**Background**

A chemical mechanical polisher presses a silicon wafer face down on a turning polyurethane pad that is wet with slurry. The carrier head needs a retaining ring for 200 mm wafers. This wear part surrounds the wafer, keeps it from sliding out and presses the pad flat ahead of the wafer's edge. Technicians in the chip plant exchange it on the head.

**Goals**

- Hold a SEMI M1 wafer, 200 x 0.725 mm, with 0.3 to 1.5 mm of play on the diameter, without chipping or scratching it.
- Let fresh slurry in to the wafer and spent slurry out throughout the ring's life.
- Last at least 400 wafers.
- As delivered, have a pad face flat within 0.03 mm and parallel to the mounting face within 0.05 mm.
- Connect the outside to the gap between ring and membrane, with an opening in every quarter of the circumference, for air and for 2 l/min of rinse water at 2 bar. Flushing nipples have M5 threads.
- Keep slurry out of any joint within the ring.

**Constraints**

- Volume: 1,200 a year.
- Head: the base is 260 mm across and the ring sits flush with its rim. Twelve M4 screws on a 240 mm circle enter the ring by 4.3 to 5.4 mm and are tightened to 1.5 Nm. A 4 mm locating pin stands on the same circle, midway between two screws. The edge of the head's membrane is clamped against the mounting face, inside the screws.
- Height at most 18 mm, mass at most 2.1 kg.
- Pressure on the pad: wafer up to 28 kPa, ring up to 60 kPa, friction up to 0.5.
- Speed: up to 120 rpm, always anticlockwise seen from above.
- Environment: 20 to 60 °C; silica slurry of pH 2 to 11, hydrogen peroxide, dilute potassium hydroxide and deionised water.

# The design

**1. What the ring has to carry**

- Wafer: 28 kPa on a 200 mm disc is 880 N. At a friction of 0.5 it pushes sideways on the bore with 440 N; I use 450 N.
- Ring: 60 kPa on about 18,500 mm² of pad face is 1,100 N, which drags with 550 N.
- Together, 1,000 N of side load must reach the head.

These forces are small for a ring of this size. Flatness, wear, chemistry and heat will decide more than strength.

**2. Two rings, soft on the pad and stiff at the screws**

The wafer's edge needs a soft wall, while the screws need a stiff body that they can't warp. I compare two layouts.

- *One plastic ring.* Even at the full 18 mm, it is 1.8³ = 5.8 times as stiff in bending as a 10 mm ring of the same material. Steel is about 50 times as stiff as the plastic, so the plastic ring has roughly a ninth of the stiffness of 10 mm of steel. The screws could print through to the pad face.
- *A plastic wear ring on a steel backing ring.* This separates the two jobs, so I choose it.

The steel is 10 mm thick, the joint 0.5 mm and the plastic 5.8 mm, 16.3 mm in all. Steel of 12 mm would add about 0.34 kg and exceed the mass limit. At 8 mm, the screw holes of section 5 would break out.

**3. The wear ring: unfilled PEEK**

Glass fibres would scratch the wafer, so the plastic is unfilled. Unfilled PPS stands the same chemistry but is more brittle, which counts at the groove edges.

- The bore is 201 mm, which gives the wafer 1.0 mm of play.
- The chamfer at the bore is only 0.2 mm, less than half the wafer's thickness, so the wafer meets an upright wall.
- The outer pad edge has a 0.5 mm radius, to ride onto the pad without cutting it.
- The outside is 258 mm, 1 mm inside the steel's rim.

**4. Slurry through twelve slanted grooves**

Radial grooves would let slurry pass but would not scoop it. I slant them 35° to the radius at the bore, with their outer ends leading as the head turns, so that its rotation helps slurry inward.

There are twelve, 4 mm wide and 3 mm deep. They take about 8% of the face. Their upright walls keep the land area constant as the plastic wears. Under a groove 2.8 mm of plastic remains, or 2.0 mm where it crosses the channel of section 6.

**5. The backing ring: stainless steel 316L**

The steel is wetted by slurry and rinse, so I take 316L and passivate it.

- *Screws.* Twelve blind M4 holes have 6 mm of full thread. A screw at its shortest entry, 4.3 mm, engages 4 mm after the 0.3 mm countersink: one diameter. Each clamps with about 1.5 Nm / (0.2 x 4 mm) = 1.9 kN. At a friction of 0.15, twelve hold 3.4 kN against 1 kN of side load.
- *Membrane.* The mounting face has no holes inside the screw circle, so the membrane's edge clamps on an unbroken band.
- *Rinse.* Six radial passages, 3 mm in diameter, run from M5 mouths to the bore, with a plain vent beside the first. Even 2 l/min through a single passage flows at 4.7 m/s, a dynamic pressure of 0.11 bar out of 2 bar. They run between the screw holes, with at least 11 mm of steel to the nearest. Countersinks leave no burr beside the membrane.

**6. A bonded joint with a rib**

Screws could also hold the plastic. Yet at the 18 mm limit the plastic would be 8 mm thick; after 3 mm of wear, a 4 mm thread would leave 1 mm. The joint would also stay open to slurry. I bond it instead.

A steel rib, 6 mm wide and 1.3 mm high, stands on the floor of a channel 0.8 mm deep in the plastic. This does three things:

- It sets the epoxy line at 0.5 mm, thick enough to give as the plastic expands.
- It centres the rings within 0.15 mm before the final cuts.
- It backs the screw holes, since it lies on their circle. They are drilled 9 mm deep and a usual drill point adds up to 1 mm, so without the rib the point could reach the bond face.

PEEK is hard to glue, so the channel widens from 6.3 mm at its mouth to 7 mm at its floor, and the cured epoxy keys into it. The epoxy is a flexible two-part grade, 0.7 GPa at most and no more than 0.1 GPa at 60 °C, because the plastic expands more than the steel. Small chamfers at the seam fill with epoxy.

**7. Cut the pad face last**

Two finished rings glued together would add their errors to that of the glue line. I bond a plastic blank without grooves and finish it from the steel's ground mounting face. For this the steel's bore is 201.2 mm, clear of the cutter that finishes the pocket.

**Making, at 1,200 a year**

- *Backing ring:* cut from plate, turned on both sides with the rib left standing, drilled and tapped, ground on the mounting face, brushed on the rim and passivated. This asks for a plain section, stock drill sizes and blind holes that miss the passages.
- *Wear ring:* turned from extruded tube with 1 mm of stock on the pad face and 0.5 mm on each wall; the channel is milled. Moulding loses, since weld lines and warp spoil flatness. The grooves run straight and open at both ends for a milling cutter.
- *Bought:* plate, tube and epoxy. Screws, pin and membrane belong to the head.

**Assembly**

1. Degrease both bond faces, already scored on the lathe, prime the steel and plasma-treat the plastic.
2. Fill the channel, coat both faces, lower the blank onto the rib and press until it seats and epoxy shows all round.
3. Cure at 30 °C, within the service range, to limit heat stress.
4. Hold the ring by the steel and turn the pad face to 16.3 mm overall.
5. Mill the pocket, outside and grooves; break the edges.
6. Measure, clean in deionised water and bag.

**Check against the brief**

| Target | Verdict |
|---|---|
| Wafer play 0.3 to 1.5 mm | Met: 1.0 mm |
| No chips or scratches | To be tested on dummy wafers |
| Slurry in and out through life | Open grooves; flow to be tested as they get shallower |
| 400 wafers | To be tested: 3 mm of groove allows at most 7.5 µm of wear per wafer |
| Flat 0.03 mm, parallel 0.05 mm | To be measured on each ring |
| Opening in every quarter | Met: widest gap 78°, counting the vent |
| M5 nipples, 2 l/min at 2 bar | Threads met; flow to be tested |
| No slurry in joints | Seam filled with epoxy; to be tested wet |
| Fit to the head | Met: 260 mm rim, M4 threads, 4 mm H7 pin hole |
| Height 18 mm | Met: 16.3 mm |
| Mass 2.1 kg | Met: 215 cm³ of steel and 110 cm³ of PEEK make about 1.86 kg |
| Wafer 28 kPa, ring 60 kPa, friction 0.5 | Low on average: 0.06 MPa on the lands, and 1,000 N / 15,000 mm² = 0.07 MPa of bond shear; together with heat, to be tested |
| 120 rpm | Met: the rim sees only about 2 g |
| 20 to 60 °C and chemistry | To be tested: at 60 °C the bond's edges see 1.1 MPa, against 2 to 5 MPa of strength |
| 1,200 a year | Suits turning and milling in monthly lots |

The bond is the weak spot. With a 0.2 mm line that stays at 0.7 GPa, I estimate 4.5 MPa of shear at its edges at 60 °C, while such an epoxy is good for 2 to 5 MPa. That would leave a tenth in hand at best. The shear goes with the square root of stiffness over thickness, so the line is 0.5 mm thick and the epoxy softens to 0.1 GPa at 60 °C: 4.5 x √(0.1/0.7 x 0.2/0.5) = 1.1 MPa. At 20 °C the epoxy is stiff again, but only 10 °C from its cure instead of 30 °C: 4.5 x 10/30 x √(0.2/0.5) = 0.9 MPa. A softer grade can also be weaker, so shear coupons, wet and at 60 °C, must confirm at least 2 MPa before release. The plastic's expansion can also bow the ring when warm, so flatness needs a check at 60 °C on the head. Finally, the open M5 mouths can hold slurry, so they must be rinsed and kept wet.

design.py (build123d, millimetres) builds the pieces and their assembly, and ends with product, the parts list, where each made piece names the folder of its shop programs. Its other words: bodies: what moves as one, the first standing still; joins: how the copies of a body hold; order: each copy with the way it comes from, and how far; part_of: the larger machine; carries: the load of its use; yearly: how many are made in a year; spec: the ratings, loads, sizes and flows of such a product.

FILE: design.py
"""CMP retaining ring for 200 mm wafers: a grooved wear ring bonded to a steel backing ring, pad face up."""
from math import cos, radians, sin

from build123d import *


WAFER_D = 200               # SEMI M1
BORE_D = WAFER_D + 1        # wafer pocket 200, cut flush through plastic and epoxy after bonding

# Backing ring
BACK_D = 260
BACK_T = 10
BACK_CHAMFER = 0.8
BACK_BORE_D = BORE_D + 0.2  # stands clear of the pocket's cutter
BACK_BORE_CHAMFER = 0.5

# Blind ISO metric threads for the carrier head's screws, and a hole for its locating pin
BOLT_CIRCLE_D = 240
BOLT_COUNT = 12
BOLT_D = 4
BOLT_PITCH = 0.7
BOLT_THREAD_DEPTH = 6       # full thread; the screws enter 4.3 to 5.4 and are tightened to 1.5 Nm
BOLT_TAP_DEPTH = BOLT_THREAD_DEPTH + 1.8  # with the tap's lead
BOLT_DRILL_DEPTH = 9
PIN_D = 4                   # H7
PIN_DEPTH = 5
PIN_DRILL_D = 3.8
PIN_DRILL_DEPTH = 6
PIN_ANGLE = 165
MOUNT_SINK_D = 4.6

# Radial rinse and drain passages with M5 mouths: two rows at one pitch
PORT_ROWS = [(11, 4), (229, 2)]
PORT_STEP = 60
PORT_Z = 5.5
PORT_D = 5
PORT_PITCH = 0.8
PORT_THREAD_DEPTH = 8
PORT_DRILL_DEPTH = 11
PORT_SINK_D = 6
PASSAGE_D = 3               # runs straight from the mouth to the bore
PASSAGE_SINK_D = 3.6        # leaves no burr beside the head's membrane
VENT_ANGLE = 7              # a plain vent beside the first passage
PORT_ANGLES = [start + i * PORT_STEP for start, count in PORT_ROWS for i in range(count)]

# Bond: a rib on the steel stands on the floor of a channel in the plastic. It centres the rings, sets the glue line
# and takes the drag; the epoxy fills the channel's dovetail and keys the plastic to it
GLUE_T = 0.5                # gives as the plastic expands
RIB_CIRCLE_D = BOLT_CIRCLE_D  # the rib also backs the blind holes
RIB_W = 6
RIB_H = 1.3
RIB_ROOT_R = 0.4
RIB_CHAMFER = 0.2
CHANNEL_W = RIB_W + 0.3
CHANNEL_FLOOR_W = 7
CHANNEL_DEPTH = RIB_H - GLUE_T
DOVETAIL_ANGLE = 60
SEAM_CHAMFER = 0.3          # filled with epoxy

# Wear ring
WEAR_D = 258
HEIGHT = 16.3               # the pad face is turned to it from the mounting face after bonding
WEAR_T = HEIGHT - BACK_T - GLUE_T
PAD_EDGE_R = 0.5            # rides onto the pad without cutting it
WAFER_CHAMFER = 0.2         # less than half the wafer's thickness, so the wafer meets an upright wall

# Slurry grooves
GROOVE_COUNT = 12
GROOVE_W = 4
GROOVE_DEPTH = 3
GROOVE_START = 9            # where the first one meets the bore
GROOVE_SLANT = 35           # to the radius, at the bore
GROOVE_RUN_IN = 6           # along the groove, from the bore inward
GROOVE_RUN_OUT = 38         # and outward


def polar(d, angle, z=0):
    """The point at an angle on a circle about the ring's axis."""
    return [d / 2 * cos(radians(angle)), d / 2 * sin(radians(angle)), z]


def on_rim(angle):
    """The outer mouth of a radial hole, with z pointing out of the steel."""
    return Plane(polar(BACK_D, angle, PORT_Z), z_dir=polar(BACK_D, angle)).location


def in_bore(angle):
    """Its inner mouth, likewise."""
    return Plane(polar(BACK_BORE_D, angle, PORT_Z), z_dir=polar(BACK_BORE_D, angle + 180)).location


def make_backing_ring():
    with BuildPart() as ring:
        with BuildSketch(Plane.XZ) as section:
            with Locations((BACK_BORE_D / 2, 0)):
                Rectangle((BACK_D - BACK_BORE_D) / 2, BACK_T, align=Align.MIN)
            chamfer(section.vertices().group_by(Axis.X)[-1], BACK_CHAMFER)
            chamfer(section.vertices().group_by(Axis.X)[0].sort_by(Axis.Y)[0], BACK_BORE_CHAMFER)
            chamfer(section.vertices().group_by(Axis.X)[0].sort_by(Axis.Y)[-1], SEAM_CHAMFER)
            with Locations((RIB_CIRCLE_D / 2, BACK_T)):
                Rectangle(RIB_W, RIB_H, align=(Align.CENTER, Align.MIN))
            fillet(section.vertices().group_by(Axis.Y)[-2].sort_by(Axis.X)[1:3], RIB_ROOT_R)
            chamfer(section.vertices().group_by(Axis.Y)[-1], RIB_CHAMFER)
        revolve(axis=Axis.Z)

        # Mounting face: flat, its inner band left clear to clamp the head's membrane
        # Blind holes end in the drill's point and are drawn flat
        from_below = Rot(180, 0, 0)
        with PolarLocations(BOLT_CIRCLE_D / 2, BOLT_COUNT), Locations(from_below):
            CounterSinkHole(BOLT_D / 2, MOUNT_SINK_D / 2, BOLT_TAP_DEPTH, counter_sink_angle=90)
            Hole((BOLT_D - BOLT_PITCH) / 2, BOLT_DRILL_DEPTH)
        with Locations(Pos(*polar(BOLT_CIRCLE_D, PIN_ANGLE)) * from_below):
            CounterSinkHole(PIN_D / 2, MOUNT_SINK_D / 2, PIN_DEPTH, counter_sink_angle=90)
            Hole(PIN_DRILL_D / 2, PIN_DRILL_DEPTH)

        # Threaded mouths, then passages and vent through the wall
        with Locations(*[on_rim(angle) for angle in PORT_ANGLES]):
            CounterSinkHole(PORT_D / 2, PORT_SINK_D / 2, PORT_THREAD_DEPTH, counter_sink_angle=90)
            Hole((PORT_D - PORT_PITCH) / 2, PORT_DRILL_DEPTH)
        with Locations(*[mouth(angle) for mouth in (on_rim, in_bore) for angle in PORT_ANGLES + [VENT_ANGLE]]):
            CounterSinkHole(PASSAGE_D / 2, PASSAGE_SINK_D / 2, PASSAGE_D, counter_sink_angle=90)
        with Locations(*[on_rim(angle) for angle in PORT_ANGLES + [VENT_ANGLE]]):
            Hole(PASSAGE_D / 2, BACK_D / 2)
    return ring.part


def make_wear_ring():
    with BuildPart() as ring:
        with BuildSketch(Plane.XZ) as section:
            with Locations((BORE_D / 2, 0)):
                Rectangle((WEAR_D - BORE_D) / 2, WEAR_T, align=Align.MIN)
            chamfer(section.vertices().group_by(Axis.Y)[0].sort_by(Axis.X)[-1], SEAM_CHAMFER)
            chamfer(section.vertices().group_by(Axis.Y)[-1].sort_by(Axis.X)[0], WAFER_CHAMFER)
            fillet(section.vertices().group_by(Axis.Y)[-1].sort_by(Axis.X)[-1], PAD_EDGE_R)

            # Dovetailed keying channel
            with Locations(Pos(RIB_CIRCLE_D / 2, CHANNEL_DEPTH / 2) * Rot(0, 0, 180)):
                Rectangle(CHANNEL_W, CHANNEL_DEPTH, mode=Mode.SUBTRACT)
                Trapezoid(CHANNEL_FLOOR_W, CHANNEL_DEPTH, DOVETAIL_ANGLE, mode=Mode.SUBTRACT)
        revolve(axis=Axis.Z)

        # Slurry grooves, with upright walls so that the lands keep their area as they wear
        with BuildSketch(Plane.XY.offset(WEAR_T)):
            with PolarLocations(BORE_D / 2, GROOVE_COUNT, GROOVE_START):
                with Locations(Rot(0, 0, -GROOVE_SLANT) * Pos(-GROOVE_RUN_IN, 0)):
                    Rectangle(GROOVE_RUN_IN + GROOVE_RUN_OUT, GROOVE_W, align=(Align.MIN, Align.CENTER))
        extrude(amount=-GROOVE_DEPTH, mode=Mode.SUBTRACT)
    return ring.part


if __name__ == "__main__":
    backing_ring = make_backing_ring()
    wear_ring = make_wear_ring()
    assembly = Compound(children=[
        Location((0, 0, 0)) * backing_ring,  # Backing ring-1
        Location((0, 0, BACK_T + GLUE_T)) * wear_ring,  # Wear ring-1
    ])

product = {
    "name": "CMP retaining ring for 200 mm wafers",
    "yearly": 1200,
    "part_of": "CMP carrier head",
    "pieces": {
        "Backing ring": {"folder": "backing_ring", "material": "stainless steel 316L", "finish": "stainless steel"},
        "Wear ring": {"folder": "wear_ring", "material": "PEEK", "finish": "#f0e4cb plastic"},
    },
    "bodies": {"ring": ["Backing ring-1", "Wear ring-1"]},
    # Both bond faces are scored on the lathe; at the bonding bench the steel is primed and the plastic plasma-treated.
    # Flexible two-part epoxy (0.7 GPa at most, 0.1 GPa at 60 C, cured at 30 C) fills the whole gap and is not drawn
    "joins": [["Wear ring-1", "Backing ring-1", "glue"]],
    # The wear ring goes on as a blank; its pad face, pocket, outside and grooves are cut on the bonded ring
    "order": [{"put": ["Backing ring-1"]}, {"put": ["Wear ring-1"], "from": [0, 0, 1], "travel": 20}],
    "carries": [{"on": ["Wear ring-1"], "newtons": 1100}],
    "spec": {
        "size": [BACK_D, BACK_D, HEIGHT],
        "grams": 1860,
        "wafer": WAFER_D,
        "rpm": 120,
        "range_c": [20, 60],
        "wetted": ["Wear ring-1", "Backing ring-1"],
        "meets": ["silica slurry", "H2O2", "dilute KOH", "deionised water"],
        # The ring is only the wall of the wafer pocket; the head's membrane is its floor
        "mates": [["Wear ring-1", f"wafer pocket {WAFER_D}", [0, 0, HEIGHT], [0, 0, 1]],
                  ["Backing ring-1", f"PCD {BOLT_CIRCLE_D}"],
                  ["Backing ring-1", f"M{BOLT_D}"],
                  ["Backing ring-1", f"M{PORT_D}"]],
        # The pad drags the wafer against the bore, and drags on the lands, at a friction of 0.5
        "loads": [{"on": "Wear ring-1", "newtons": 450, "way": [1, 0, 0],
                   "at": polar(BORE_D, 0, HEIGHT - WAFER_CHAMFER)},
                  {"on": "Wear ring-1", "newtons": 550, "way": [1, 0, 0]}],
        # Rinse water, and the open vent; slurry runs unpressurised through the grooves, which the pad closes
        "flows": [{"of": medium, "bar": bar, "bore": PASSAGE_D,
                   "in": polar(BACK_D - 2, angle, PORT_Z), "out": polar(BACK_BORE_D + 2, angle, PORT_Z)}
                  for medium, bar, angles in (("water", 2, PORT_ANGLES), ("air", 0, [VENT_ANGLE])) for angle in angles],
    },
}
